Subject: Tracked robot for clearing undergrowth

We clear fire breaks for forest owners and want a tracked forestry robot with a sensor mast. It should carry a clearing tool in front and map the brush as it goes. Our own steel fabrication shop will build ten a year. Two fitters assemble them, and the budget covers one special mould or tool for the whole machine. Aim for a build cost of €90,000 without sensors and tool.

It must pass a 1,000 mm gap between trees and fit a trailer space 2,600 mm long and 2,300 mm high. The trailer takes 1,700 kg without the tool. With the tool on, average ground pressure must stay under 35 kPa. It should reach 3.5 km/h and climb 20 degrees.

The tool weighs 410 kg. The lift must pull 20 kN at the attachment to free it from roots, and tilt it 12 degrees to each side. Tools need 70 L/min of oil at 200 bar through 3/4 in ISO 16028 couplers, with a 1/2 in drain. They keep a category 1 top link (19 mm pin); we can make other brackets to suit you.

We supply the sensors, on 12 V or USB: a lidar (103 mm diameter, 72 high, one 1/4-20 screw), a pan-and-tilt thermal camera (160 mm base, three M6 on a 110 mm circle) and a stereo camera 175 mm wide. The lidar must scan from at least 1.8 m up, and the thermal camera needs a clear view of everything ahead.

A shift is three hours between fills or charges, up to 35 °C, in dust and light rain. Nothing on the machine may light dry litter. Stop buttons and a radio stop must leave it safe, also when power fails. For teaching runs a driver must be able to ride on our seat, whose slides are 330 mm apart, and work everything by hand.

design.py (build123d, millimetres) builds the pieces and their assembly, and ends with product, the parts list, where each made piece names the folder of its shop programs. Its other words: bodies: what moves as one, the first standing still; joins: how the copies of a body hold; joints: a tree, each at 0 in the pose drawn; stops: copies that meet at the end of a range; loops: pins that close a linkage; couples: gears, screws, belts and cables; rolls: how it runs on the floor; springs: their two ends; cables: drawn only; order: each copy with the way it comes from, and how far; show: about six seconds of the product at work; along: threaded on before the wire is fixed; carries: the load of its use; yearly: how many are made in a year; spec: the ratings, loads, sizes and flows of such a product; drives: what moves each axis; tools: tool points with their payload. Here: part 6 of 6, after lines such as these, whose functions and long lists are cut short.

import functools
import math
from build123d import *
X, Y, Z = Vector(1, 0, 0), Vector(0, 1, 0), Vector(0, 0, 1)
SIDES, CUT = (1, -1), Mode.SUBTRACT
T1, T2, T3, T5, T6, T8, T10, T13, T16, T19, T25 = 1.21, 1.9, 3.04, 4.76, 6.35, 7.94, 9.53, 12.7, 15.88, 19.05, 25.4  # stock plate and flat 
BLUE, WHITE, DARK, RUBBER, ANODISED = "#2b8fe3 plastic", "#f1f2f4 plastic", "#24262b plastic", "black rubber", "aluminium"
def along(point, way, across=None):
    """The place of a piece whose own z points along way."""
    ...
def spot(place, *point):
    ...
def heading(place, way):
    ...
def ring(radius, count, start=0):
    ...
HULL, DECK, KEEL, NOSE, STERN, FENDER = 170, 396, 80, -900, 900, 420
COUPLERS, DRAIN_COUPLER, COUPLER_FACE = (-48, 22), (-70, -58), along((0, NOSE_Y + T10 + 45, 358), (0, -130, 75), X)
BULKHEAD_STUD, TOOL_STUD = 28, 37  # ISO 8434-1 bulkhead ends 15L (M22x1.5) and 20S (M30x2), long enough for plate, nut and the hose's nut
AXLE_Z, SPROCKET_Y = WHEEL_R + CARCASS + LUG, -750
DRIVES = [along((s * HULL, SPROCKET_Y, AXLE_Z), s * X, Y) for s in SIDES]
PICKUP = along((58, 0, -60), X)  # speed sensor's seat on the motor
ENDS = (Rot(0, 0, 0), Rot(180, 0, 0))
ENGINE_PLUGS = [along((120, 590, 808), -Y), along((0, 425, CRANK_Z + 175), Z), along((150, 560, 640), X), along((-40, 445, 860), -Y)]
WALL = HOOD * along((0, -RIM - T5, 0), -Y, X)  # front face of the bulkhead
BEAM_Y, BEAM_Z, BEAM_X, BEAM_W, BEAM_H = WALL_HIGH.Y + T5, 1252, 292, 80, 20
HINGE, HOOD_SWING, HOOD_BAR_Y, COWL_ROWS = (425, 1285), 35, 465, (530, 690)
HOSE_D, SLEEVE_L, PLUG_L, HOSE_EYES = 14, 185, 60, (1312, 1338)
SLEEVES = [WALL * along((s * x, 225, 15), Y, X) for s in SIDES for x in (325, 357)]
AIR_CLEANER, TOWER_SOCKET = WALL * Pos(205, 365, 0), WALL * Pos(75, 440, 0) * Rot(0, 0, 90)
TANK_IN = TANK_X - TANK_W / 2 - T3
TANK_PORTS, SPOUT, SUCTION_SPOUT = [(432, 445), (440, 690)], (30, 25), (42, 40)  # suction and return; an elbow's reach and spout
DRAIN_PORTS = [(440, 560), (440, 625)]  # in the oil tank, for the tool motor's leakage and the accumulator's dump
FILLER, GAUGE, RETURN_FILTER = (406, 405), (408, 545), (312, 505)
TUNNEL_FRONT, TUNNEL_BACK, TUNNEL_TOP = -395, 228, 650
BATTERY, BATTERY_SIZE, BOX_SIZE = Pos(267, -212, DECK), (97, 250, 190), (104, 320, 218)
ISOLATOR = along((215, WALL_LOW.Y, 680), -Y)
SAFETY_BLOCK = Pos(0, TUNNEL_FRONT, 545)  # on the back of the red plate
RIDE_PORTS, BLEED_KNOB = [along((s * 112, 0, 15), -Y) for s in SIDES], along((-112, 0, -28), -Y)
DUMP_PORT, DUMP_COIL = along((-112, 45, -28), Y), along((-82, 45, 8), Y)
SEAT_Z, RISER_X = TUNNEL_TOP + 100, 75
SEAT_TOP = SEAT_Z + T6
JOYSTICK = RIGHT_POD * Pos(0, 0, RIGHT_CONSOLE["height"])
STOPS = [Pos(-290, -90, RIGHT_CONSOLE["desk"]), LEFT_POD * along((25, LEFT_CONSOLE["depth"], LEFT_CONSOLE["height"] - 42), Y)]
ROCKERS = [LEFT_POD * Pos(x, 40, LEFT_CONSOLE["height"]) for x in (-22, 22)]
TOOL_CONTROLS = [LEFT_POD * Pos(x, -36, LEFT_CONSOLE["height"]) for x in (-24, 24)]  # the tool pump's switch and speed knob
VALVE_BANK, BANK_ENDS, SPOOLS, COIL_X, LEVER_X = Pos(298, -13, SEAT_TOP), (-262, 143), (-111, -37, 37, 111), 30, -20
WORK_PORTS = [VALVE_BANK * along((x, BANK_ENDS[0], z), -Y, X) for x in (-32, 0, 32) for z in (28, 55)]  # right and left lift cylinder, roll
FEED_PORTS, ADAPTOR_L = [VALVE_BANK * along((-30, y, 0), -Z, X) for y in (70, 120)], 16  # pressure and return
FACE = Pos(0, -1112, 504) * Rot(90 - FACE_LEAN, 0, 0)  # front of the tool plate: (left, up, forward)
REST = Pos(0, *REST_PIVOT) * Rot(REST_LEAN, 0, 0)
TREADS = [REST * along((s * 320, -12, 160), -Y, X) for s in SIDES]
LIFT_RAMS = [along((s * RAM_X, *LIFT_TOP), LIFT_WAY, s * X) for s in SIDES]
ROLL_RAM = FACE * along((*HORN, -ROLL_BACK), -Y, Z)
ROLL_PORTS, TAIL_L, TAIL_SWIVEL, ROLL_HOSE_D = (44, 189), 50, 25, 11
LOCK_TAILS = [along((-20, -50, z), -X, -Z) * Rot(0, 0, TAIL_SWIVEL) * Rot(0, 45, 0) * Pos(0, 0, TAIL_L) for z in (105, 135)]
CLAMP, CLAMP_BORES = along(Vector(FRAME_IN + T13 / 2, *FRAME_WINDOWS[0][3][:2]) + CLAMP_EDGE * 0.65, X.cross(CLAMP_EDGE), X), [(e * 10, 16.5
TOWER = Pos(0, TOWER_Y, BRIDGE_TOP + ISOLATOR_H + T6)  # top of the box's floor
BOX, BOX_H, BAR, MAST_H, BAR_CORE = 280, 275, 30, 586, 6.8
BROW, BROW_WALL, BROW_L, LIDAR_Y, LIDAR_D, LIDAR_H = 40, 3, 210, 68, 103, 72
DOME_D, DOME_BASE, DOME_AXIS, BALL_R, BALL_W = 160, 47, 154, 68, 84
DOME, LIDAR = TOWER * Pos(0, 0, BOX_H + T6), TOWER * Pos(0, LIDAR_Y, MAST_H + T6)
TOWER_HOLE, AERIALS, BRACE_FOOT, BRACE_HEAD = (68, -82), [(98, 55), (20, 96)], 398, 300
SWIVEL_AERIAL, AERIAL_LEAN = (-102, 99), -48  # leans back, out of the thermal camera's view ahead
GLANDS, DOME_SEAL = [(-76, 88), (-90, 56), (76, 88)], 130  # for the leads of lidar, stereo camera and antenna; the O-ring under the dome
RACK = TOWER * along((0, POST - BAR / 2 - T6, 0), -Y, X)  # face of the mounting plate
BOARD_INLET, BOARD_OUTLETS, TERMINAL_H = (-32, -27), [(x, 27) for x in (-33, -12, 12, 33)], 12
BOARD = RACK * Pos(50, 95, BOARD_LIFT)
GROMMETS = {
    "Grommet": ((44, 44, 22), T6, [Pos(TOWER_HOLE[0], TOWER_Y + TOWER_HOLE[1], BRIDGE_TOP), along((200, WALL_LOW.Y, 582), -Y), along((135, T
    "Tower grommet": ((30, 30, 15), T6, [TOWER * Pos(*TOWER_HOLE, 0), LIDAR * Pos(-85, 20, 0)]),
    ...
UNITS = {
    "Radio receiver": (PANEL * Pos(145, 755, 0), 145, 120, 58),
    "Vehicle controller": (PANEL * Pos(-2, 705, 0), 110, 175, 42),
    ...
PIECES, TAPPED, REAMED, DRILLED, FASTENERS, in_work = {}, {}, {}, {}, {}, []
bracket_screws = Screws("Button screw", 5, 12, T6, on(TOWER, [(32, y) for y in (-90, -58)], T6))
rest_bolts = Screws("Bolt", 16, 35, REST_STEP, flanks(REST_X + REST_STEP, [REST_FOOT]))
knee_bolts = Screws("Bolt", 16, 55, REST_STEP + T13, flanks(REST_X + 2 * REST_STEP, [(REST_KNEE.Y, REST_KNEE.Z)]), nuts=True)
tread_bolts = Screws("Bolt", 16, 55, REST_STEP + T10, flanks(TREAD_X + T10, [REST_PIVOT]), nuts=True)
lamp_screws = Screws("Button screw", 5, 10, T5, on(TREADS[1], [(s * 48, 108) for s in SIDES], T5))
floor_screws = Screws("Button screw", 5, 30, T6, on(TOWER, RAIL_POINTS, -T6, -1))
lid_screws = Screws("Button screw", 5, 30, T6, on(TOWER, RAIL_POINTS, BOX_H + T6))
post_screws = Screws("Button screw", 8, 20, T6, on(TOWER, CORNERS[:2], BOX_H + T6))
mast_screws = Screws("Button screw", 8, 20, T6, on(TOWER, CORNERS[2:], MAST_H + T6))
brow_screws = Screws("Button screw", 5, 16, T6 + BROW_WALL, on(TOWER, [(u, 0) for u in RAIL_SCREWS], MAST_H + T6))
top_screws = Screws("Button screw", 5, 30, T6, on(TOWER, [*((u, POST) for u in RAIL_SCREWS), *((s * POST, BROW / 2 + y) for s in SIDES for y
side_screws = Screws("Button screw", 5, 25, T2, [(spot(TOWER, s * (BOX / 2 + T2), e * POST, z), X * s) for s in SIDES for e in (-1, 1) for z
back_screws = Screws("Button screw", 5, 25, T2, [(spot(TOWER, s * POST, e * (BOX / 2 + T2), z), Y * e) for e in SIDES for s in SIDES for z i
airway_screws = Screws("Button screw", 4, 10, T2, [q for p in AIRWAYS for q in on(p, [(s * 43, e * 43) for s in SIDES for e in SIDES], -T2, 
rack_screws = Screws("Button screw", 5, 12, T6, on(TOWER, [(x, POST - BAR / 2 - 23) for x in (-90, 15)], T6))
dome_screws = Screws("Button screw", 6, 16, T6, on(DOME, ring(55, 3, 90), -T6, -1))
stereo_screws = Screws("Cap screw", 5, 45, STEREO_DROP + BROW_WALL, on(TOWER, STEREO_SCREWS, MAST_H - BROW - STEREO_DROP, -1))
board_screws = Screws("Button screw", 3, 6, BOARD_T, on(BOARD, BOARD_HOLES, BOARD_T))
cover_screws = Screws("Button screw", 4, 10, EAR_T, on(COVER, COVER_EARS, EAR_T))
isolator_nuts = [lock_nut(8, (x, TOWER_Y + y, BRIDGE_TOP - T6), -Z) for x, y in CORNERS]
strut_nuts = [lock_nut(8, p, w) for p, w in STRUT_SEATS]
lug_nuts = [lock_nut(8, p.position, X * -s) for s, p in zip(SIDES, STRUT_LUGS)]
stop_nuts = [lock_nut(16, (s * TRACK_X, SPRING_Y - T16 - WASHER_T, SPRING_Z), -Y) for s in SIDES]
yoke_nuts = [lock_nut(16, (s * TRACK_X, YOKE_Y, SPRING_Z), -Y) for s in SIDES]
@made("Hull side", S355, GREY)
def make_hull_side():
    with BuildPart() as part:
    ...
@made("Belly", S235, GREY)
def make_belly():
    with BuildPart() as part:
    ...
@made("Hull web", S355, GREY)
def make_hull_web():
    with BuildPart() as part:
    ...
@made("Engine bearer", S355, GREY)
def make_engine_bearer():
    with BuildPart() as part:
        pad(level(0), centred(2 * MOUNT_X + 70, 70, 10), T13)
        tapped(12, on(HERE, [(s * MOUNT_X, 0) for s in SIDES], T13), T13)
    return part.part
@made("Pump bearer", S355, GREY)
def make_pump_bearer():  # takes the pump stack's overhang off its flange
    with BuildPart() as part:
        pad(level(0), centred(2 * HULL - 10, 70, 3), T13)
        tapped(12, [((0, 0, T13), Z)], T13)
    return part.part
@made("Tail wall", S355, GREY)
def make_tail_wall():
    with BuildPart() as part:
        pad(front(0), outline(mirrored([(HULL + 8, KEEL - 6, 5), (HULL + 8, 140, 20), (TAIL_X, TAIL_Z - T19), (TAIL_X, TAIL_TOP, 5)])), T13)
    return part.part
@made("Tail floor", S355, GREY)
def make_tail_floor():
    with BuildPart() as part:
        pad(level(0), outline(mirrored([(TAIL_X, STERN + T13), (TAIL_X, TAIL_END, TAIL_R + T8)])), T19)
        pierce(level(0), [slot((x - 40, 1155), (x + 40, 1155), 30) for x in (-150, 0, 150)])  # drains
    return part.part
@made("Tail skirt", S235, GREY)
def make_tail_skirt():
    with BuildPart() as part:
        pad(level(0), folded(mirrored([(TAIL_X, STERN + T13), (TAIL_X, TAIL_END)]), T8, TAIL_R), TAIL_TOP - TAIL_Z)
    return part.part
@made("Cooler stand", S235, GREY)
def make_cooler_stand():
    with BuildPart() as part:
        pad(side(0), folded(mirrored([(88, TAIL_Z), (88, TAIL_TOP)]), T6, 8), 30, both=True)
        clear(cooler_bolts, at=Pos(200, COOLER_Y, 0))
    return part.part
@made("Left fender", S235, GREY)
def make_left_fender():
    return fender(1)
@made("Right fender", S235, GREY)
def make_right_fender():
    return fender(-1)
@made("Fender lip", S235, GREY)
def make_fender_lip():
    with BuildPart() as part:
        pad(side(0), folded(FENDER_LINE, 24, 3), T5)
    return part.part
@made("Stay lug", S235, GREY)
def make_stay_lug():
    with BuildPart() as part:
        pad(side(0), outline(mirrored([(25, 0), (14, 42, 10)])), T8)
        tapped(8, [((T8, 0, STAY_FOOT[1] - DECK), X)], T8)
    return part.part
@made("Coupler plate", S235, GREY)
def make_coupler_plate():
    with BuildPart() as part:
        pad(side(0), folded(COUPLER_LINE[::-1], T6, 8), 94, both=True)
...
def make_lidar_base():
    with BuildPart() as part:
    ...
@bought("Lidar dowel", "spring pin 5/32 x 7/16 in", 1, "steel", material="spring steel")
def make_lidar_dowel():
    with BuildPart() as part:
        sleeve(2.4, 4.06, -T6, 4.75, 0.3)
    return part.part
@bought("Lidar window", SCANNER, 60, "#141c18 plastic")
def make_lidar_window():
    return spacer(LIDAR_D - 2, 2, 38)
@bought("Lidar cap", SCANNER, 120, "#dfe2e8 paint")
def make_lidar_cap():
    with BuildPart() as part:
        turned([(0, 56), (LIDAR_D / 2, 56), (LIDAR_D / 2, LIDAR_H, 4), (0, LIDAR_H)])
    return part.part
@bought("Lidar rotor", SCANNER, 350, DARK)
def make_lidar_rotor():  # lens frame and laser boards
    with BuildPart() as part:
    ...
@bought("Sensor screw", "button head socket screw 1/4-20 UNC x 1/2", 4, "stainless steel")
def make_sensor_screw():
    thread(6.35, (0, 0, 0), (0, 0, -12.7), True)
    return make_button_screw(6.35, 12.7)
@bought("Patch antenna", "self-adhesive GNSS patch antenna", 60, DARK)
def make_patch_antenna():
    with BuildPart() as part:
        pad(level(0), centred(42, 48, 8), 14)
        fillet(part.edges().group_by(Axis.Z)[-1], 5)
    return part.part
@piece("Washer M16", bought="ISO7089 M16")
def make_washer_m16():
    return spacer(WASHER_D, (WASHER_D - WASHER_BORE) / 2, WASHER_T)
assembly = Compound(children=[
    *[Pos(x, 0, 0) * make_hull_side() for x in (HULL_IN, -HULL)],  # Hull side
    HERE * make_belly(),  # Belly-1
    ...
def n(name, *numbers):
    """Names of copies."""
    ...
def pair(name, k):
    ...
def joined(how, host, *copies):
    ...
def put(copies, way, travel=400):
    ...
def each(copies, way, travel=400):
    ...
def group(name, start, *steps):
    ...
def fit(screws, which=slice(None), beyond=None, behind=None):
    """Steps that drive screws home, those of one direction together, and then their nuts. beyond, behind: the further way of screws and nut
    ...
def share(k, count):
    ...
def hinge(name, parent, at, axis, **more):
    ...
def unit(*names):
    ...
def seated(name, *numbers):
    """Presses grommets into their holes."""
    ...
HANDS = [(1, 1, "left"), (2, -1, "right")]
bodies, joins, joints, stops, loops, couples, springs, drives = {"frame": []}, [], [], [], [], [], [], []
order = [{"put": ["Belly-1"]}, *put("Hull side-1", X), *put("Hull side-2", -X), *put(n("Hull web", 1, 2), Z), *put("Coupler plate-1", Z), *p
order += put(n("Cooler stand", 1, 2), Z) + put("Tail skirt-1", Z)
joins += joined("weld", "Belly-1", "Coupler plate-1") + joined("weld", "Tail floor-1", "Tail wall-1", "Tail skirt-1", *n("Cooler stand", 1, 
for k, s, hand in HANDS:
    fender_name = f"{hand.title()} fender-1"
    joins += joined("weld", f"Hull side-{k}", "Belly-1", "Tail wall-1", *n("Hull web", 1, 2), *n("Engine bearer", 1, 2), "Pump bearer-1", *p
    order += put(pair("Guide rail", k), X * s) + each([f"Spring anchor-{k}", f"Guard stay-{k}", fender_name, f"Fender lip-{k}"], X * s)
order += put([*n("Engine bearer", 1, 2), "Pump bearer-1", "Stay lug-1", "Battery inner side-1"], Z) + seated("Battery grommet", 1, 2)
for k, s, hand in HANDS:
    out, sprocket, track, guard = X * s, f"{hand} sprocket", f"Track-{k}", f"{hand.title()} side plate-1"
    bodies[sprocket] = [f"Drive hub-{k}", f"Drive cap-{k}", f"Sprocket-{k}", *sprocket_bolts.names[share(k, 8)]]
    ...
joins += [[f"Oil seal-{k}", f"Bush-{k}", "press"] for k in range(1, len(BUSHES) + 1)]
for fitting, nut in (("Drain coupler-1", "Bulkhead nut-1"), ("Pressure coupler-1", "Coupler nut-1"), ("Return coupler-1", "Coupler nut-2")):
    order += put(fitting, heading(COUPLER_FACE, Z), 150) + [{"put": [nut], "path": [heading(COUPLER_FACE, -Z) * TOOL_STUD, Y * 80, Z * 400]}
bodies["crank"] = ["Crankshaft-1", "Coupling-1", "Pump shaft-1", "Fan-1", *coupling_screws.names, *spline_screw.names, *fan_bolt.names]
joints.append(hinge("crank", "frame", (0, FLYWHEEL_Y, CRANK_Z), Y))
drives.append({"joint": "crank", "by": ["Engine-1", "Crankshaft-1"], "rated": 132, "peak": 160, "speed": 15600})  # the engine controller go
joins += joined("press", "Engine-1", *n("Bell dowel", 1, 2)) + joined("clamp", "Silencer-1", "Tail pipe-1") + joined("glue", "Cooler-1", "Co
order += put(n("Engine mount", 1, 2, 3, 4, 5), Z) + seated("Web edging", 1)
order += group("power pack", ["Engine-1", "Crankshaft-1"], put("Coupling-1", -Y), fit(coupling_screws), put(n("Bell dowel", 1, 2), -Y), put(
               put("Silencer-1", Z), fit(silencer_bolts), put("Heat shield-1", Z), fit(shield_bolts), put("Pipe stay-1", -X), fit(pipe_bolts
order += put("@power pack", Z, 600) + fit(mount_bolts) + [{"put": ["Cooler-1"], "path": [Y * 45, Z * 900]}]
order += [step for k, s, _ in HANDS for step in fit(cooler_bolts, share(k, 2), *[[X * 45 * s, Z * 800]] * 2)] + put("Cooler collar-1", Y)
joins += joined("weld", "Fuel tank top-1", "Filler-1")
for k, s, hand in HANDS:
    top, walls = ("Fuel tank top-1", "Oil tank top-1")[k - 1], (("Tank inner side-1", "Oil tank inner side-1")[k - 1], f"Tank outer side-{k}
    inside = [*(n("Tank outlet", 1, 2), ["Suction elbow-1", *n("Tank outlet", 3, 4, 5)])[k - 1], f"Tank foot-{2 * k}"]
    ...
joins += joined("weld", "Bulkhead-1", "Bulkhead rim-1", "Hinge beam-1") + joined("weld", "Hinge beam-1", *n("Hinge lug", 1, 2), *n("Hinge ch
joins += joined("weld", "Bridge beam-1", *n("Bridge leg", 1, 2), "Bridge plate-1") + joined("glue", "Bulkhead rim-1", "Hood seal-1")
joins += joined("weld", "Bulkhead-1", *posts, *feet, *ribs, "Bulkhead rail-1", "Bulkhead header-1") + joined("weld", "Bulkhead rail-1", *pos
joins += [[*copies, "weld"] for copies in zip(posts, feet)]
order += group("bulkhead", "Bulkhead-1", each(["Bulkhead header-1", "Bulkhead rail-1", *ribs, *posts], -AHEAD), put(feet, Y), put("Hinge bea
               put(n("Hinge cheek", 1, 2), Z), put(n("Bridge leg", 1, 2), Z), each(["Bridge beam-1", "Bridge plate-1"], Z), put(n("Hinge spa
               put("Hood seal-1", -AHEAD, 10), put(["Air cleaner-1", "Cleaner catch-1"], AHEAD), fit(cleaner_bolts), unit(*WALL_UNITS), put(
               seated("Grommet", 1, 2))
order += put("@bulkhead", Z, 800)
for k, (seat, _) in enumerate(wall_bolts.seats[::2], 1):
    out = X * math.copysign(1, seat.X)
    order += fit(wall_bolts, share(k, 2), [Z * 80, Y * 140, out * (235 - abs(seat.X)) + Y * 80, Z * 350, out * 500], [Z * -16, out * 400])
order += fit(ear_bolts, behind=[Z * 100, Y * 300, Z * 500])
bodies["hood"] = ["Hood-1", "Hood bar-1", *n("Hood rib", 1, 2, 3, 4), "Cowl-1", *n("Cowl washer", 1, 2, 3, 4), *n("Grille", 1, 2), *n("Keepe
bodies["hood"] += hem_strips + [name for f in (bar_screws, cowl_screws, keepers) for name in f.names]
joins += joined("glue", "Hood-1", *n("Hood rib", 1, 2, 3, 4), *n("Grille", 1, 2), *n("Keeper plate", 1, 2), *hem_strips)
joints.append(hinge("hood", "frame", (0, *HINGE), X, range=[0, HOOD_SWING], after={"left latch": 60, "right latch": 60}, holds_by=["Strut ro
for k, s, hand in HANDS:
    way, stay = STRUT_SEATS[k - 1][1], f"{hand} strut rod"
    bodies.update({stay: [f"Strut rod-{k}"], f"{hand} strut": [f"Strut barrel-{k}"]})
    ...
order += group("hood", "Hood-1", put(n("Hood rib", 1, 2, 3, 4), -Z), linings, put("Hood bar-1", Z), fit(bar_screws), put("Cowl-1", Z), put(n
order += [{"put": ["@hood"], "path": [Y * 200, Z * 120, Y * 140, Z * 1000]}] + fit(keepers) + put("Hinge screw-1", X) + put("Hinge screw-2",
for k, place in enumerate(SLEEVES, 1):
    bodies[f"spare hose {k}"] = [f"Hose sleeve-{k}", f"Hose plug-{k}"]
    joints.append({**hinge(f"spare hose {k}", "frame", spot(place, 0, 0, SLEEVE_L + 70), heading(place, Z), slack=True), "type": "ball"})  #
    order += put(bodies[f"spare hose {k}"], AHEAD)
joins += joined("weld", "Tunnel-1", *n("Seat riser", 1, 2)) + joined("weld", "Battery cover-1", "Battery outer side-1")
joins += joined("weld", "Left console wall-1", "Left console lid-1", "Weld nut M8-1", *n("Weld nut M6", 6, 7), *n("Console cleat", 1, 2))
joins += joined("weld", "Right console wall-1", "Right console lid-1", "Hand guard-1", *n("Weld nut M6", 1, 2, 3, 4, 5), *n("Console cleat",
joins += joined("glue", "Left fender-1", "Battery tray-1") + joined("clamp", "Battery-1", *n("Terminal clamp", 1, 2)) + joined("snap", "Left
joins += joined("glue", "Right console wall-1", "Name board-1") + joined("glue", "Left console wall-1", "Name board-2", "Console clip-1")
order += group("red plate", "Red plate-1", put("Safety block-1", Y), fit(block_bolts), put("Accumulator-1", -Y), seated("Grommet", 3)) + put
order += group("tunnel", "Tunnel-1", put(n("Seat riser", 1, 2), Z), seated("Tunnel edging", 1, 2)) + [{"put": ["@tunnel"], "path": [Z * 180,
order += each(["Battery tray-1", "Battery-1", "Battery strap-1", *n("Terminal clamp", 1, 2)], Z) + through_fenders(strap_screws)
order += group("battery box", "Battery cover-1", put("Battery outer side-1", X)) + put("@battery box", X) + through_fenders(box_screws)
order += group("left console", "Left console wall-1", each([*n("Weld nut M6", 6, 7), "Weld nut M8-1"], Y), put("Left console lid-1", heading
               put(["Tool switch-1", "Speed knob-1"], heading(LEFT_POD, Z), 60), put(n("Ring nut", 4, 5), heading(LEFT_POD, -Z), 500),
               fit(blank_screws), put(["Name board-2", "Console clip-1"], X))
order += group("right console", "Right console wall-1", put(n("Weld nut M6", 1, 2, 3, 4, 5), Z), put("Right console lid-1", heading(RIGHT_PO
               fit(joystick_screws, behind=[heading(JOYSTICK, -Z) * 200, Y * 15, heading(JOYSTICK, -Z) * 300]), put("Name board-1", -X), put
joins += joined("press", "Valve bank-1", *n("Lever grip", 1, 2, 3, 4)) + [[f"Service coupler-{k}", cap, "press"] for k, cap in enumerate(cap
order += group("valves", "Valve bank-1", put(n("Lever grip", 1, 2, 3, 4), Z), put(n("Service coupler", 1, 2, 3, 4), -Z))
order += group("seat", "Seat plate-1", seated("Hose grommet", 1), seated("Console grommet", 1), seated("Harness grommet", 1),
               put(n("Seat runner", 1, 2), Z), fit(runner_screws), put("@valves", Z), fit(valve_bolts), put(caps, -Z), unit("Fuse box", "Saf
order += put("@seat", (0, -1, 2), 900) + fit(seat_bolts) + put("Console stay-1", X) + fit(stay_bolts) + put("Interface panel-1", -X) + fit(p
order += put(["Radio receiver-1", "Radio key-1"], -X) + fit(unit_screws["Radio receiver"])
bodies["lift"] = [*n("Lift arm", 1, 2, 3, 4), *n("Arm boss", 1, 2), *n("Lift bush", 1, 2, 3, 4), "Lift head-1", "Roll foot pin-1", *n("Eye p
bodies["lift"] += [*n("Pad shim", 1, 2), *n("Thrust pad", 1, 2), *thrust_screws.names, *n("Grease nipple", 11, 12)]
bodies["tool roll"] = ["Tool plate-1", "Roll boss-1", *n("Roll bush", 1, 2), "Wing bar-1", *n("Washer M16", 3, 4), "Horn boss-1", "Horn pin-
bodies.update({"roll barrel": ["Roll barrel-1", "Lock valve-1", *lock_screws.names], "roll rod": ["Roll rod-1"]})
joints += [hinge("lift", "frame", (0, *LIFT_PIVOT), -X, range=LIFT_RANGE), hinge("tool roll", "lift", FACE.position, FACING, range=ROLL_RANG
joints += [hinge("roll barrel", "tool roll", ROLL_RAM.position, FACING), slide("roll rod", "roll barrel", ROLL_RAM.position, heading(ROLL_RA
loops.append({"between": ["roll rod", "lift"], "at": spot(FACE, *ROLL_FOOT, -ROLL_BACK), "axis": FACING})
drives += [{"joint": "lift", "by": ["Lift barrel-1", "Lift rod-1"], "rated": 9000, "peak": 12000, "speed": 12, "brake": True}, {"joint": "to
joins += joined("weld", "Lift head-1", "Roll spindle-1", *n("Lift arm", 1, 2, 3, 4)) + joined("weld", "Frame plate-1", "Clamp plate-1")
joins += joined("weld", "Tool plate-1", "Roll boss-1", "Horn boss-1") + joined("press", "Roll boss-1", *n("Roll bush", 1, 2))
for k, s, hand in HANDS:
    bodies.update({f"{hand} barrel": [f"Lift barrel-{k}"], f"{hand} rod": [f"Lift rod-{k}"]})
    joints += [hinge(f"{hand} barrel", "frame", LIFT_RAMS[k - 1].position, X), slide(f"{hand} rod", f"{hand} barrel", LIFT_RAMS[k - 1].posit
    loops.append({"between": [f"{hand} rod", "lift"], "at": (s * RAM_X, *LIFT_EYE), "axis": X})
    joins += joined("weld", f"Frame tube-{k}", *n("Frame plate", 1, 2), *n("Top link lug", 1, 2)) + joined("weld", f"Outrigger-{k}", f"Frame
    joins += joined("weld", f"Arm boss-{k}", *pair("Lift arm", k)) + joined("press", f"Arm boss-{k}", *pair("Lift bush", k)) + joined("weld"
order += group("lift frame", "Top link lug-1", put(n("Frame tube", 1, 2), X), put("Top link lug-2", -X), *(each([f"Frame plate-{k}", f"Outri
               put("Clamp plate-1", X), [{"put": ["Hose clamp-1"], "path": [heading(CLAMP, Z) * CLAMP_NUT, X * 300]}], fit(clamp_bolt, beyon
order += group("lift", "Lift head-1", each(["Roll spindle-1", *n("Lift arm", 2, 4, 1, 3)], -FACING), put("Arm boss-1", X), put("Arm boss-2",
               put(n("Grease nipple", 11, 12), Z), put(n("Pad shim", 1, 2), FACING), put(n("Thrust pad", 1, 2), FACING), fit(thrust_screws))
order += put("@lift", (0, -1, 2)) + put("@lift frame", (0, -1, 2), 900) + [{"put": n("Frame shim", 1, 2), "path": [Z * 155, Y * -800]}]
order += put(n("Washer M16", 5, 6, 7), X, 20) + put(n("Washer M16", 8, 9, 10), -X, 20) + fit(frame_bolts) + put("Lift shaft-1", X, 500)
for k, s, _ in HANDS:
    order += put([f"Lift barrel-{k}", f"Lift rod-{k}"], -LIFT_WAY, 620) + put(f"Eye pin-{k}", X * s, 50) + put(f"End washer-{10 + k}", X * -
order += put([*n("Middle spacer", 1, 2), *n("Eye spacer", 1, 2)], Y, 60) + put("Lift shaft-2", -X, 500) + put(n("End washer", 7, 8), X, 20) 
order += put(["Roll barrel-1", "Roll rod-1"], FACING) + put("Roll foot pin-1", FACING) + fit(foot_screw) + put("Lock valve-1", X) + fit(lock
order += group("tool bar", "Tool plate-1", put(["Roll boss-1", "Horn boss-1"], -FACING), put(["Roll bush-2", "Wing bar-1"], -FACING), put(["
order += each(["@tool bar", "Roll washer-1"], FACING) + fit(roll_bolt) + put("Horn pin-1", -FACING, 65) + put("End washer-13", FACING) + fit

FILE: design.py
for k, s, hand in HANDS:
    rosettes, links = n("Rosette", *range(6 * k - 5, 6 * k + 1)), pair("Rest link", k)
    joins += joined("weld", f"Outrigger end-{k}", rosettes[0]) + joined("weld", f"Tread arm-{k}", rosettes[-1])
    for name, bar, inner, outer, bolts in zip((f"{hand} lower link", f"{hand} upper link"), links, rosettes[1::2], rosettes[2::2], (rest_bolts, knee_bolts)):
        joins += joined("weld", bar, inner, outer)
        order += group(name, bar, put(inner, X * -s), put(outer, X * s)) + put(f"@{name}", X * s) + fit(bolts, share(k, 1))
    order += group(f"{hand} tread", f"Tread-{k}", put(f"Tread arm-{k}", heading(REST, -Y)), put(rosettes[-1], X * -s), put(["Lamp foot-1", "Lamp lens-1"], heading(REST, Y)) + fit(lamp_screws) if s < 0 else [])
    order += put(f"@{hand} tread", X * s) + fit(tread_bolts, share(k, 1))

# Sensor tower
bodies.update({"pan": ["Camera yoke-1"], "tilt": ["Camera ball-1", "Camera window-1"], "lidar": ["Lidar rotor-1"]})
joints += [hinge("pan", "frame", DOME.position, Z), hinge("tilt", "pan", spot(DOME, 0, 0, DOME_AXIS), -X, range=[-45, 135]), hinge("lidar", "frame", LIDAR.position, Z)]
drives += [{"joint": "pan", "by": ["Camera base-1", "Camera yoke-1"], "rated": 1, "peak": 2, "speed": 60}, {"joint": "tilt", "by": ["Camera yoke-1", "Camera ball-1"], "rated": 0.5, "peak": 1, "speed": 40},
           {"joint": "lidar", "by": ["Lidar base-1", "Lidar rotor-1"], "rated": 0.02, "peak": 0.05, "speed": 3600}]
joins += joined("press", "Top plate-1", *n("Lidar dowel", 1, 2)) + joined("glue", "Brow tube-1", *n("Brow cap", 1, 2)) + joined("glue", "Lidar cap-1", "Patch antenna-1")
order += group("rack", "Mounting plate-1", unit("Ethernet switch", "Lidar interface"), put(n("Board pillar", 1, 2, 3, 4, 5), -Y), put("Power board-1", -Y), fit(board_screws))
order += group("box lid", "Box lid-1", put(["Lidar gland-1", *n("Lead gland", 1, 2), "Camera seal-1"], Z), each(n("Box rail", 5, 6, 7, 8), -Z), fit(lid_screws), put([f"Camera {part}-1" for part in ("base", "yoke", "ball", "window")], Z), fit(dome_screws), unit("Satellite receiver"), put([*n("Aerial", 1, 2), "Swivel aerial-1"], Z))
order += group("mast head", "Top plate-1", seated("Tower grommet", 2), put(n("Lidar dowel", 1, 2), Z), each(["Brow tube-1", "Box rail-9", *n("Mast arm", 1, 2)], -Z), put(n("Nut strip", 1, 2), X), fit(brow_screws), fit(top_screws),
               put([f"Lidar {part}-1" for part in ("base", "window", "cap", "rotor")], Z),
               put("Sensor screw-1", -Z), put("Patch antenna-1", Z), each(["Stereo camera-1", "Stereo bracket-1"], -Z), fit(stereo_screws), put("Sensor screw-2", -Z), put("Brow cap-1", X), put("Brow cap-2", -X))

order += group("left box side", "Side panel-1", put("Box fan-1", X), fit(airway_screws, share(1, 4))) + group("right box side", "Side panel-2", put("Box outlet-1", -X), fit(airway_screws, share(2, 4)))
order += group("tower", "Box floor-1", seated("Tower grommet", 1), each(n("Box rail", 1, 2, 3, 4), Z), fit(floor_screws), put(n("Box post", 1, 2) + n("Mast post", 1, 2), Z), put(n("Tower isolator", 1, 2, 3, 4), -Z), put("@rack", Z, 700), fit(rack_screws, beyond=[Y * -50, Z * 600]),
               unit("Converter"), [{"put": ["Board cover-1"], "path": [Y * -30, Z * 8, Y * -300]}], fit(cover_screws, beyond=[Y * -300]),
               put("Inertial bracket-1", Z), fit(bracket_screws), unit("Inertial unit", "Computer"), put("@box lid", Z), fit(post_screws), put("@mast head", Z), fit(mast_screws),
               put("@left box side", X), put("@right box side", -X), fit(side_screws), put("Back panel-1", Y), put("Back panel-2", -Y), fit(back_screws))
order += put("@tower", Z) + [{"put": isolator_nuts[share(k, 2)], "path": [Z * -14, Y * -900 * s]} for k, s, _ in HANDS]


def lead(d, *stops, finish=RUBBER, end="frame", via=()):
    """A cable or hose through points, or through places along their z. The last two lie on the body end, and those before them on the bodies via."""
    points = [p.position if isinstance(p, Location) else Vector(p) for p in stops]
    runs = [(b - a).normalized() for a, b in zip(points, points[1:])]
    ways = [runs[0], *((a + b).normalized() for a, b in zip(runs, runs[1:])), runs[-1]]
    ways = [heading(p, Z) if isinstance(p, Location) else way for p, way in zip(stops, ways)]
    carriers = ["frame"] * (len(points) - len(via) - 2) + [*via, end, end]
    return {"d": d, "finish": finish, "through": [list(stop) for stop in zip(carriers, points, ways)]}


def plug(name, shift=0, out=12):
    """The way out of a unit's socket, or out of a gland beside it."""
    mouth = socket(name) + Vector(shift, 8 * bool(shift), 0)
    return [spot(UNITS[name][0], *(mouth - Y * run)) for run in (0, out + 8 * bool(shift))]


def into(name, shift=0, out=12):
    return plug(name, shift, out)[::-1]


def path(place, *points):
    return [spot(place, *p) for p in points]


def out_of(port, reach=ADAPTOR_L):
    """Where a hose leaves a port's fitting."""
    return port * Pos(0, 0, reach)


def onto(port, reach=ADAPTOR_L):
    return out_of(port, reach) * ENDS[1]


def from_valve(k):
    """From the valve bank's k-th work port down through the seat plate."""
    x, y, z = WORK_PORTS[k].position
    return [out_of(WORK_PORTS[k]), along((x, y - 27 - (z - SEAT_TOP), SEAT_Z), (0, -1, -6))]


def from_board(k, x):
    """From the power board's k-th outlet down and out of its cover at x."""
    u, v = BOARD_OUTLETS[k]
    return path(BOARD, (u, v, TERMINAL_H), (u, v - 4, 24), (u, v - 22, 31), (x, -40, 31), (x, -54, 42))


def through_gland(k):
    return path(DOME, *((*GLANDS[k], z) for z in (50, 26, -10, -24)))


# Supply: the battery and the 60 A alternator give 12 V. Through the isolator it reaches the starter (250 A, 35 mm2), and through the 80 A main fuse
# the fuse box (16 mm2); the return is the earth lead to the engine with its strap to the hull, and a second core in every other cable.
# Fused 12 V, 30 A: safety relay, which both stop buttons and the radio's stop channel open, each by a two-channel lead of its own; the radio's contacts
# also open when its link is lost. Behind it the vehicle controller drives both solenoids of each of the three pumps (1.5 A), the valve bank's four
# actuators (2 A each), the brake valve (1.5 A), the two ride valves and the accumulator's dump valve (1.5 A each), the fuel solenoid (1.5 A) and, by a relay in
# the fuse box, the starter's solenoid (25 A), and reads the speed sensors, joystick, rockers and the tool's switch and knob. On the same rail and its CAN bus the engine controller drives the
# governor's actuator (4 A) to the speed asked for, reports the speed so that the pumps are destroked before a stall, and shuts down on low oil pressure or hot
# coolant. The rail carries 24 A at most. Without it the pumps centre, the track brakes and ride valves close, the accumulator empties and the engine stops.
# Fused 12 V, 5 A: radio receiver, CAN interface and warning lamp.
# Fused 12 V, 20 A: tower socket and converter. Its isolated 12 V, 16 A, goes to the power board, which fuses the computer (5 A), thermal camera (1.5 A),
# lidar (0.7 A), switch (0.3 A) and fan (0.25 A). The computer's USB 5 V feeds the stereo camera, inertial unit and satellite receiver.
# Oil: each travel pump has a closed loop with its track drive (320 bar), the tool pump with the two large nose couplers (83 L/min, 4.9 m/s in 19 bore);
# the gear pump (160 bar) feeds the valve bank. The tool motor's leakage has the third coupler and a line of its own to the tank.
# Leakage runs from the track motors through the pump cases to the cooler, and with the valve bank's return through the filter to the tank.
# In hoses of 19 bore these 42 to 57 L/min lose 0.2 bar, and the bypasses of cooler and filter keep the cases under 2.5 bar with cold oil.
# The brake valve and the safety block vent to the tank. The accumulator reaches a lift cylinder only through the ride and hose-burst valves on that cylinder.
LIVE, DATA, PALE = "#b3261c plastic", "#3f9be8 plastic", "#d9dbe0 plastic"
HARNESS = [*plug("Vehicle controller", -28, 10), (-372, 70, 582), (-366, 132, 560), (-300, 135, 500)]
CONSOLE_WAYS = [GROMMETS["Console grommet"][2][0] * Pos(*p) for p in ring(7, 5)]
DRAIN_SPOUTS = [along((SPOUT[0] - TANK_IN, y, z), -Y) for y, z in DRAIN_PORTS]
power = [
    lead(10, *path(BATTERY, (-45, 100, 202), (-58, 100, 202), (-68, 101, 202)), (182, -65, 600), (205, 190, 588), (205, 265, 585), (212, 335, 630), (215, 300, 680), spot(ISOLATOR, 0, 0, -32), finish=LIVE),
    lead(10, spot(ISOLATOR, 0, 0, -32) - X * 6, (190, 295, 700), (60, 315, 745), (-110, 370, 730), (-165, 430, 670), (-165, 470, 655), finish=LIVE),
    lead(10, *path(BATTERY, (-45, -100, 202), (-58, -100, 202), (-68, -99, 202)), (165, -255, 615), (165, 60, 615), (193, 200, 578), (193, 270, 575), (185, 400, 560), (140, 440, 560)),
    lead(8, (205, 740, 760), (205, 690, 765), (190, 420, 765), (212, 315, 712), spot(ISOLATOR, 0, 0, -32) + Z * 5, finish=LIVE),
    lead(8, (125, 700, 595), (160, 690, 570), (165, 660, 460), (162, 660, DECK)),
    lead(9, spot(ISOLATOR, 0, 0, -32) + X * 5, (215, 300, 700), (160, 295, 735), *into("Main fuse"), finish=LIVE),
    lead(5, (-185, 470, 630), (-185, 420, 620), (-150, 300, 495), (-145, 215, 475), (-175, 150, 475), (-260, 80, 560), (-278, 0, 700), (-279, -4, 765), *into("Fuse box", -9)),
    lead(9, *plug("Main fuse", -22), (100, 288, 725), (-120, 290, 660), (-150, 285, 530), (-145, 215, 490), (-175, 150, 490), (-250, 80, 560), (-268, 0, 700), (-269, -2, 765), *into("Fuse box")),
    lead(7, *plug("Fuse box", -48), *into("Safety relay")),
    lead(5, *plug("Safety relay", -15), (-294, -18, 850), (-290, -55, 875), *path(STOPS[0], (0, 8, -47), (0, 0, -32))),
    lead(5, *plug("Safety relay", -38), (-262, -8, 770), (-255, -5, 720), (-200, 150, 690), (-100, 215, 690), (100, 215, 690), (235, 160, 695), CONSOLE_WAYS[4], (258, 138, 860), (248, 60, 890), (248, -330, 900),
         *path(STOPS[1], (0, 0, -60), (0, 0, -32))),
    lead(5, *plug("Radio receiver", -45, 20), (-356, -138, 625), (-313, -52, 674), (-312, -4, 745), (-319, 10, 780), *into("Safety relay", 12, 4)),  # the radio's stop channel
    lead(8, *plug("Safety relay", -26), (-300, 8, 765), (-305, 5, 560), (-330, -95, 560), (-375, -85, 575), *into("Vehicle controller", 15, 10)),
    lead(6, *plug("Fuse box", -34), (-320, 10, 750), (-325, -40, 680), (-350, -125, 635), *into("Radio receiver", -30, 20)),
    lead(9, *plug("Fuse box", -18), (-285, 12, 750), (-270, 60, 700), (-220, 200, 715), (-190, 222, 790), *path(WALL, (-130, 300, 10), (-70, 410, 16), (20, 428, 21), (50, 428, 21))),
    lead(9, *plug("Tower socket"), (135, 300, 1225), (85, 310, 1300), *path(TOWER, (73, -85, -30), (74, -84, -8), (76, -83, 8)), *into("Converter", out=8), finish=PALE),
    lead(6, *path(TOWER, (78, 40, 38), (70, 48, 46)), *path(BOARD, (-12, -54, 28), (-30, -42, 24), (*BOARD_INLET, TERMINAL_H)), finish=LIVE),
    lead(6, *from_board(0, -44), *path(TOWER, (3, 0, 50), (1, -105, 60), (-12, -128, 52)), *into("Computer"), finish=LIVE),
    lead(5, *from_board(1, -32), *path(TOWER, (18, 32, 70)), *path(DOME, (8, 10, -45), (4, 0, 0))),
    lead(4, *from_board(2, -20), *path(TOWER, (26, 40, 65), (0, 48, 95), (-22, 70, 106)), *into("Lidar interface", out=8)),
    lead(4, *from_board(3, -8), *path(TOWER, (48, 40, 65), (72, 45, 132), (77, 70, 144)), *into("Ethernet switch", out=6)),
    lead(4, *path(BOARD, (28, -27, TERMINAL_H), (28, -34, 22), (28, -52, 26)), *path(TOWER, (112, 68, 44), (121, 36, 92), (130, 18, 115), (BOX / 2 + T2, 15, 118))),  # the box's fan
]
signals = [
    lead(6, *plug("Radio receiver", out=25), (-392, -130, 610), (-392, -60, 590), *into("Vehicle controller", out=10)),
    lead(5, *plug("CAN interface"), (-390, 62, 595), *into("Vehicle controller", -65, 8), finish=PALE),
    lead(5, *plug("Brake valve"), (-392, -34, 575), *into("Vehicle controller", -14, 8)),
    lead(6, *path(JOYSTICK, (0, 0, -60), (0, 0, -90)), (-340, -130, 860), (-340, -30, 820), (-326, -2, 750), (-340, 40, 640), (-345, 135, 600), (-378, 125, 585), *into("Vehicle controller", -52, 16)),
    lead(4, *path(ROCKERS[1], (0, 10, -30), (-6, 10, -52)), *path(ROCKERS[0], (6, 10, -52), (0, 10, -30))),
    lead(4, *path(TOOL_CONTROLS[1], (0, -4, -32), (-6, -4, -54)), *path(TOOL_CONTROLS[0], (6, -4, -54), (0, -4, -32))),
    lead(4, *path(TOOL_CONTROLS[0], (0, 5, -32), (0, 11, -54)), *path(ROCKERS[0], (0, -16, -52), (0, -10, -30))),  # they share the rockers' lead to the controller
    lead(5, *path(ROCKERS[0], (0, 0, -30), (0, 0, -70)), (262, -345, 800), (258, -325, 735), (200, -100, 680), (150, 150, 678), (105, 208, 675), (0, 214, 675), (-100, 212, 675), (-180, 198, 655), (-340, 160, 590), (-385, 120, 578), *into("Vehicle controller", -40, 20)),
    *(lead(6, *HARNESS, (-182, 60 + 10 * k, 495), *tail) for k, tail in enumerate((
        [(-130, -40, 540), (-105, -156, 610), (-75, -156, 622)], [(-135, 45, 540), (-105, 19, 610), (-75, 19, 622)], [(-135, 120, 540), (-105, 194, 610), (-75, 194, 622)],
        [(-125, 150, 500), (-120, 260, 520), (-200, 380, 680), (-100, 440, 770), (110, 450, 770), (130, 530, 770)],
        [(-128, 130, 520), (-128, 255, 550), (-95, 275, 700), *into("Engine controller")]))),
    *(lead(6, *HARNESS, (-182, 60 + 10 * k, 485), rise, (-60, y + past, 625), (102, y + past, 624), along((75, y, 622), -X))
      for k, (rise, y, past) in enumerate((((-113, -19, 559), -156, 65), ((-125, 70, 545), 19, 65), ((-125, 105, 545), 194, -65)))),  # over the pumps to their reverse solenoids
    *(lead(5, *HARNESS, (-182, 110 + 5 * k, 495), (-125, 100 + 5 * k, 492), (-40, 90 + 5 * k, 468), (100, 130 + 5 * k, 478), (182, 145 + 5 * k, 492), (252, 145 + 5 * k, 600), way, out_of(way, 85), (283, 140, 885 + 6 * k),
           *path(VALVE_BANK * Pos(COIL_X, y, 125 + 6 * k) * Rot(0, 0, 135), (34, 0, 0), (19, 0, 0))) for k, (way, y) in enumerate(zip(CONSOLE_WAYS, SPOOLS))),
    lead(5, *HARNESS, (-182, 48, 492), (-158, -40, 515), (-149, -199, 556), onto(SAFETY_BLOCK * DUMP_COIL, 50)),
    *(lead(5, *HARNESS, (-182, 95 + 5 * s, 487), (-85, 86, 484 + 3 * s), (-27, -3, 468 + 4 * s), (95, -75, 443 + 3 * s), (135 + 3 * s, -300, 470), along((135 + 6 * s, TUNNEL_FRONT - T6, 470), -Y), (136 + 5 * s, -440, 510), *way, (84 * s, -590, 870),
           *path(p, (-43, -40 * s, 68), (-43, -13 * s, 68)), end=f"{hand} barrel")
      for p, (_, s, hand), way in zip(LIFT_RAMS, HANDS, ([(135, -471, 640), (105, -520, 800)], [(92, -445, 646), (-60, -520, 790)]))),  # ride valves
    *(lead(5, *HARNESS, (-182, 45, 470), (-120, -30, 400), (s * 85, -330, 245), (s * 85, -480, 240), *path(p * PICKUP, (0, 0, 90), (0, 0, 30))) for s, p in zip(SIDES, DRIVES)),
    *(lead(5, *plug("Engine controller", shift, 20), *way, *path(place, (0, 0, 25), (0, 0, 0))) for place, (shift, *way) in zip(ENGINE_PLUGS, (
        (-80, (70, 330, 785), (120, 450, 808)), (-40, (5, 330, 775)), (-60, (50, 330, 770), (165, 460, 700), (185, 535, 645)), (-20, (-25, 325, 785))))),
    lead(5, *plug("Radio receiver", -60, 20), (-385, -230, 640), (-310, -450, 760), (-300, -610, 1000), *path(TREADS[1], (75, 120, -30), (50, 134, -14)), finish=DATA),
    lead(7, *plug("CAN interface", -22, 15), (-385, 150, 650), (-372, 205, 800), (-260, 225, 975), *path(WALL, (-120, 380, 28), (-40, 480, 55), (20, 520, 55)), *path(TOWER, (55, -95, -60), (61, -84, -10), (61, -81, 10), (58, -60, 70), (58, 35, 138), (56, 70, 143)), *into("Ethernet switch", -22, 10), finish=DATA),
    lead(5, *plug("Ethernet switch", -38, 10), *path(TOWER, (15, 70, 145), (-20, 65, 150), (-25, 40, 150)), finish=DATA),
    lead(5, *plug("Ethernet switch", -54, 10), *path(RACK, (5, 142, 24), (-9, 134, 30), (-22, 108, 24)), *into("Lidar interface", -25, 14), finish=DATA),
    lead(5, *path(DOME, (-5, 0, 0), (-5, 0, -25)), *path(RACK, (50, 232, 55), (55, 210, 28)), finish=DATA),
    lead(4, *plug("Inertial unit"), *path(TOWER, (40, -110, 72), (16, -126, 100), (-25, -110, 120), (-25, -90, 120)), finish=PALE),
    lead(4, *plug("Satellite receiver"), *path(TOWER, (5, -105, 220), (-30, -112, 165), (-40, -90, 160)), finish=PALE),
    *(lead(3, *path(DOME, (x, y, -8), (x, y, -22), (x / 2 - 10, y / 2, -60)), *path(TOWER, (10, y / 3, 176), (-5, y / 3, 172))) for x, y in AERIALS),
    lead(3, *path(DOME, *((*SWIVEL_AERIAL, z) for z in (-8, -22))), *path(TOWER, (-100, 78, 215), (-98, 56, 145), (-96, 40, 135))),
    lead(8, *path(LIDAR, (-48, 19, 9), (-70, 20, 12), (-86, 20, -15)), *path(TOWER, (-95, 92, 420)), *through_gland(0), *path(TOWER, (-74, 58, 222), (-70, 76, 200))),
    lead(4, *path(STEREO, (-60, 30, -15), (-62, 55, -18)), *path(TOWER, (-98, 66, 420)), *through_gland(1), *path(TOWER, (-88, 58, 180), (-85, 40, 160))),
    lead(4, *path(LIDAR, (0, 24, LIDAR_H + 6), (10, 52, LIDAR_H + 10), (30, 78, 20), (50, 78, -45)), *path(TOWER, (82, 95, 420)), *through_gland(2), *path(TOWER, (50, 40, 242), (-45, -65, 260)), finish=PALE),
]
hoses = [
    *(lead(20, (s * x, y, 488), (s * x, y - 40, 380), (s * x, y - 190, 270), (s * x, -480, 250), (s * (x + 38), -620, 235), (s * (x + 38), -702, 188)) for s, y in ((1, 190), (-1, 15)) for x in (22, 50)),
    *(lead(32, along((x - sum(COUPLERS) / 2, -110, 488), -Z), along((x, -290, 310), -Y), along((x, -690, 308), -Y), COUPLER_FACE * Pos(x, 0, -TOOL_STUD)) for x in COUPLERS),
    lead(20, out_of(COUPLER_FACE * Pos(*DRAIN_COUPLER) * ENDS[1], BULKHEAD_STUD), (-95, -734, 283), (-95, -620, 306), (-90, -415, 303), (-108, -100, 313), (-58, 130, 374), (-66, 231, 459), (-185, 298, 514), onto(DRAIN_SPOUTS[0], SPOUT[1])),
    lead(42, (SUCTION_SPOUT[0] - TANK_IN, 392, 445), (-213, 362, 446), (-140, 270, 448), (-108, 130, 452), (-108, -40, 485), (-108, -135, 520), (-108, -169, 520)),
    lead(14, along((45, -295, 545), X), (120, -231, 520), (122, -40, 465), (185, 55, 460), (265, 57, 545), onto(FEED_PORTS[0])),
    lead(20, out_of(FEED_PORTS[1]), (269, 105, 551), (154, 108, 451), (123, 196, 426), (208, 302, 473), (227, 368, 551), (235, 460, 572), (240, 640, 560), (240, 900, 560), (237, 1010, 560)),
    lead(28, (-205, 1010, 790), (-190, 940, 780), (-155, 826, 750), (-185, 680, 750), (-235, 540, 768), (-276, RETURN_FILTER[1], 768)),
    lead(30, (0, 900, 850), (0, 1010, 870)),
    lead(30, (-212, 1010, 385), (-212, 930, 410), (-170, 870, 500), (-118, 840, 530)),
    lead(38, *path(AIR_CLEANER, (0, 0, -250), (-10, 0, -290)), (70, 680, 1050), (-70, 570, 1050), (-135, 430, 1000), (-160, 470, 895), (-160, 560, 885)),
    lead(9, (TANK_IN - 30, 407, 445), (222, 380, 455), (178, 395, 500), (195, 420, 620), (160, 470, 720), (130, 530, 730)),
    lead(7, (140, 530, 750), (150, 470, 750), (195, 385, 715), (226, 388, 692), (TANK_IN - 30, 415, 690)),
    *(lead(12, (s * 60, SPROCKET_Y, AXLE_Z + 52), (s * 66, -735, 285), (s * 72, -620, 320), (s * 72, -330, 322), (s * 80, -90, 390), (s * 50, -50, 488)) for s in SIDES),
    lead(28, (72, 170, 535), (112, 188, 532), (132, 250, 515), (190, 325, 508), (230, 440, 515), (235, 900, 515), (232, 1010, 515)),
    lead(8, (-390, 80, 490), (-388, 85, 458), (-340, 120, 440), (-182, 165, 442), (-150, 225, 470), (-160, 290, 480), (-225, 350, 620), (-228, 380, 684), (30 - TANK_IN, 415, 690)),
    *(lead(HOSE_D, (math.copysign(BEAM_X + T13 / 2, p.position.X), HINGE[0] - 35, z), (0.93 * p.position.X, 345, z - 6), *path(p, (0, 0, SLEEVE_L + 70), (0, 0, SLEEVE_L + 10), (0, 0, -20)), end=f"spare hose {k}")
      for k, (p, z) in enumerate(zip(SLEEVES, HOSE_EYES * 2), 1)),  # spare, tied to the lugs
    lead(8, (-72, 40, 520), (-120, 70, 490), (-182, 120, 455), (-340, 90, 440), (-390, 62, 460), (-390, 60, 490)),
    *(lead(8, (-390, 20 + 9 * s, 490), (-390, 20 + 9 * s, 458), (-340, 40 + 9 * s, 432), (-182, 70 + 9 * s, 438), (-135, 20, 390), (s * 70, -330, 285), (s * 70, -500, 285), (s * 120, -700, 275), (s * 120, -738, 224)) for s in SIDES),
    *(lead(12, *from_valve(1 + s + (e > 0)), (240, -420, 690 + 9 * e), (100 + 30 * s, -500, 740 + 9 * e), (s * 84, -600, 800 + 12 * e),
           *path(p, (-43, -55 * s, 125 - 18 * e), (-43, -20 * s, 125 - 18 * e)), end=f"{hand} barrel") for p, (_, s, hand) in zip(LIFT_RAMS, HANDS) for e in SIDES),
    *(lead(10, out_of(SAFETY_BLOCK * port), (108 * s, -480, 610), (75 * s, -525, 725), (59 * s, -600, 780), *path(p, (-66, -45 * s, 125), (-66, -9 * s, 125)), end=f"{hand} barrel")
      for p, port, (_, s, hand) in zip(LIFT_RAMS, RIDE_PORTS, HANDS)),
    lead(12, out_of(SAFETY_BLOCK * DUMP_PORT), (-133, -245, 562), (-135, 0, 578), (-120, 232, 585), (-170, 290, 615), (-217, 352, 638), onto(DRAIN_SPOUTS[1], SPOUT[1])),
    # The roll hoses leave the lift frame through the clamp, and hang in a loop 730 long; with the tool right down and rolled, their ends are 560 from it
    *(lead(ROLL_HOSE_D, *from_valve(4 + (e > 0)), (300, -400 - 10 * e, 690 + 11 * e), (215, -470 - 8 * e, 712 + 10 * e), (135 + 10 * e, -535, 785), CLAMP * along((u - 63, 44, v - 16), (0, -2, 1)),
           *(CLAMP * along((x, u, v), X) for x in (-15, 15)), (253 - 7 * e, -635 + 5 * e, 776 + 6 * e), (298 - 8 * e, -485, 638), (284 - 8 * e, -650, 622),
           *(onto(ROLL_RAM * tail, reach) for reach in (25, 0)), via=["lift"] * 2, end="roll barrel") for e, (u, v), tail in zip(SIDES, CLAMP_BORES, LOCK_TAILS)),
]
cables = power + signals + hoses

product = {
    "name": "Tracked forestry robot with sensor mast",
    "yearly": 10,
    "pieces": PIECES,
    "bodies": bodies,
    "joins": joins,
    "joints": joints,
    "stops": stops,
    "loops": loops,
    "couples": couples,
    "springs": springs,
    "drives": drives,
    "cables": cables,
    "order": order,
    # The tracks lie between these wheels and the floor, and run round with them
    "rolls": {"along": [0, -1, 0], "wheels": [["left sprocket", "Sprocket-1"], ["right sprocket", "Sprocket-2"]]},
    "tools": [{"on": "Tool plate-1", "at": FACE.position, "payload_kg": 410}],
    "carries": [{"on": ["Wing bar-1"], "newtons": 4020}],
    "show": [
        {"move": {"roll": 700, "pan": 50, "tilt": 45, "lidar": 720, "crank": 720}, "seconds": 1.2},
        {"move": {"lift": -26, "pan": -50, "lidar": 1440, "crank": 1440}, "seconds": 2.2},
        {"move": {"roll": 1400, "tool roll": 12, "pan": 0, "tilt": 20, "lidar": 2160, "crank": 2160}, "seconds": 1.2},
        {"move": {"roll": 1800, "lift": 0, "tool roll": 0, "lidar": 2880, "crank": 2880}, "seconds": 2.2},
    ],
    "spec": {"grams": 1400000, "size": [856, 2350, 2080], "volts": 12,
             # From each tank's return port to its suction port; the other passages are hoses and bought units
             "flows": [{"of": medium, "bar": 0, "bore": 16, **{end: (s * (TANK_IN - reach), y - spout + 3, z) for end, (y, z), (reach, spout) in zip(("out", "in"), TANK_PORTS, (suction, SPOUT))}}
                       for s, medium, suction in zip(SIDES, ("diesel", "oil"), (SPOUT, SUCTION_SPOUT))]},
}
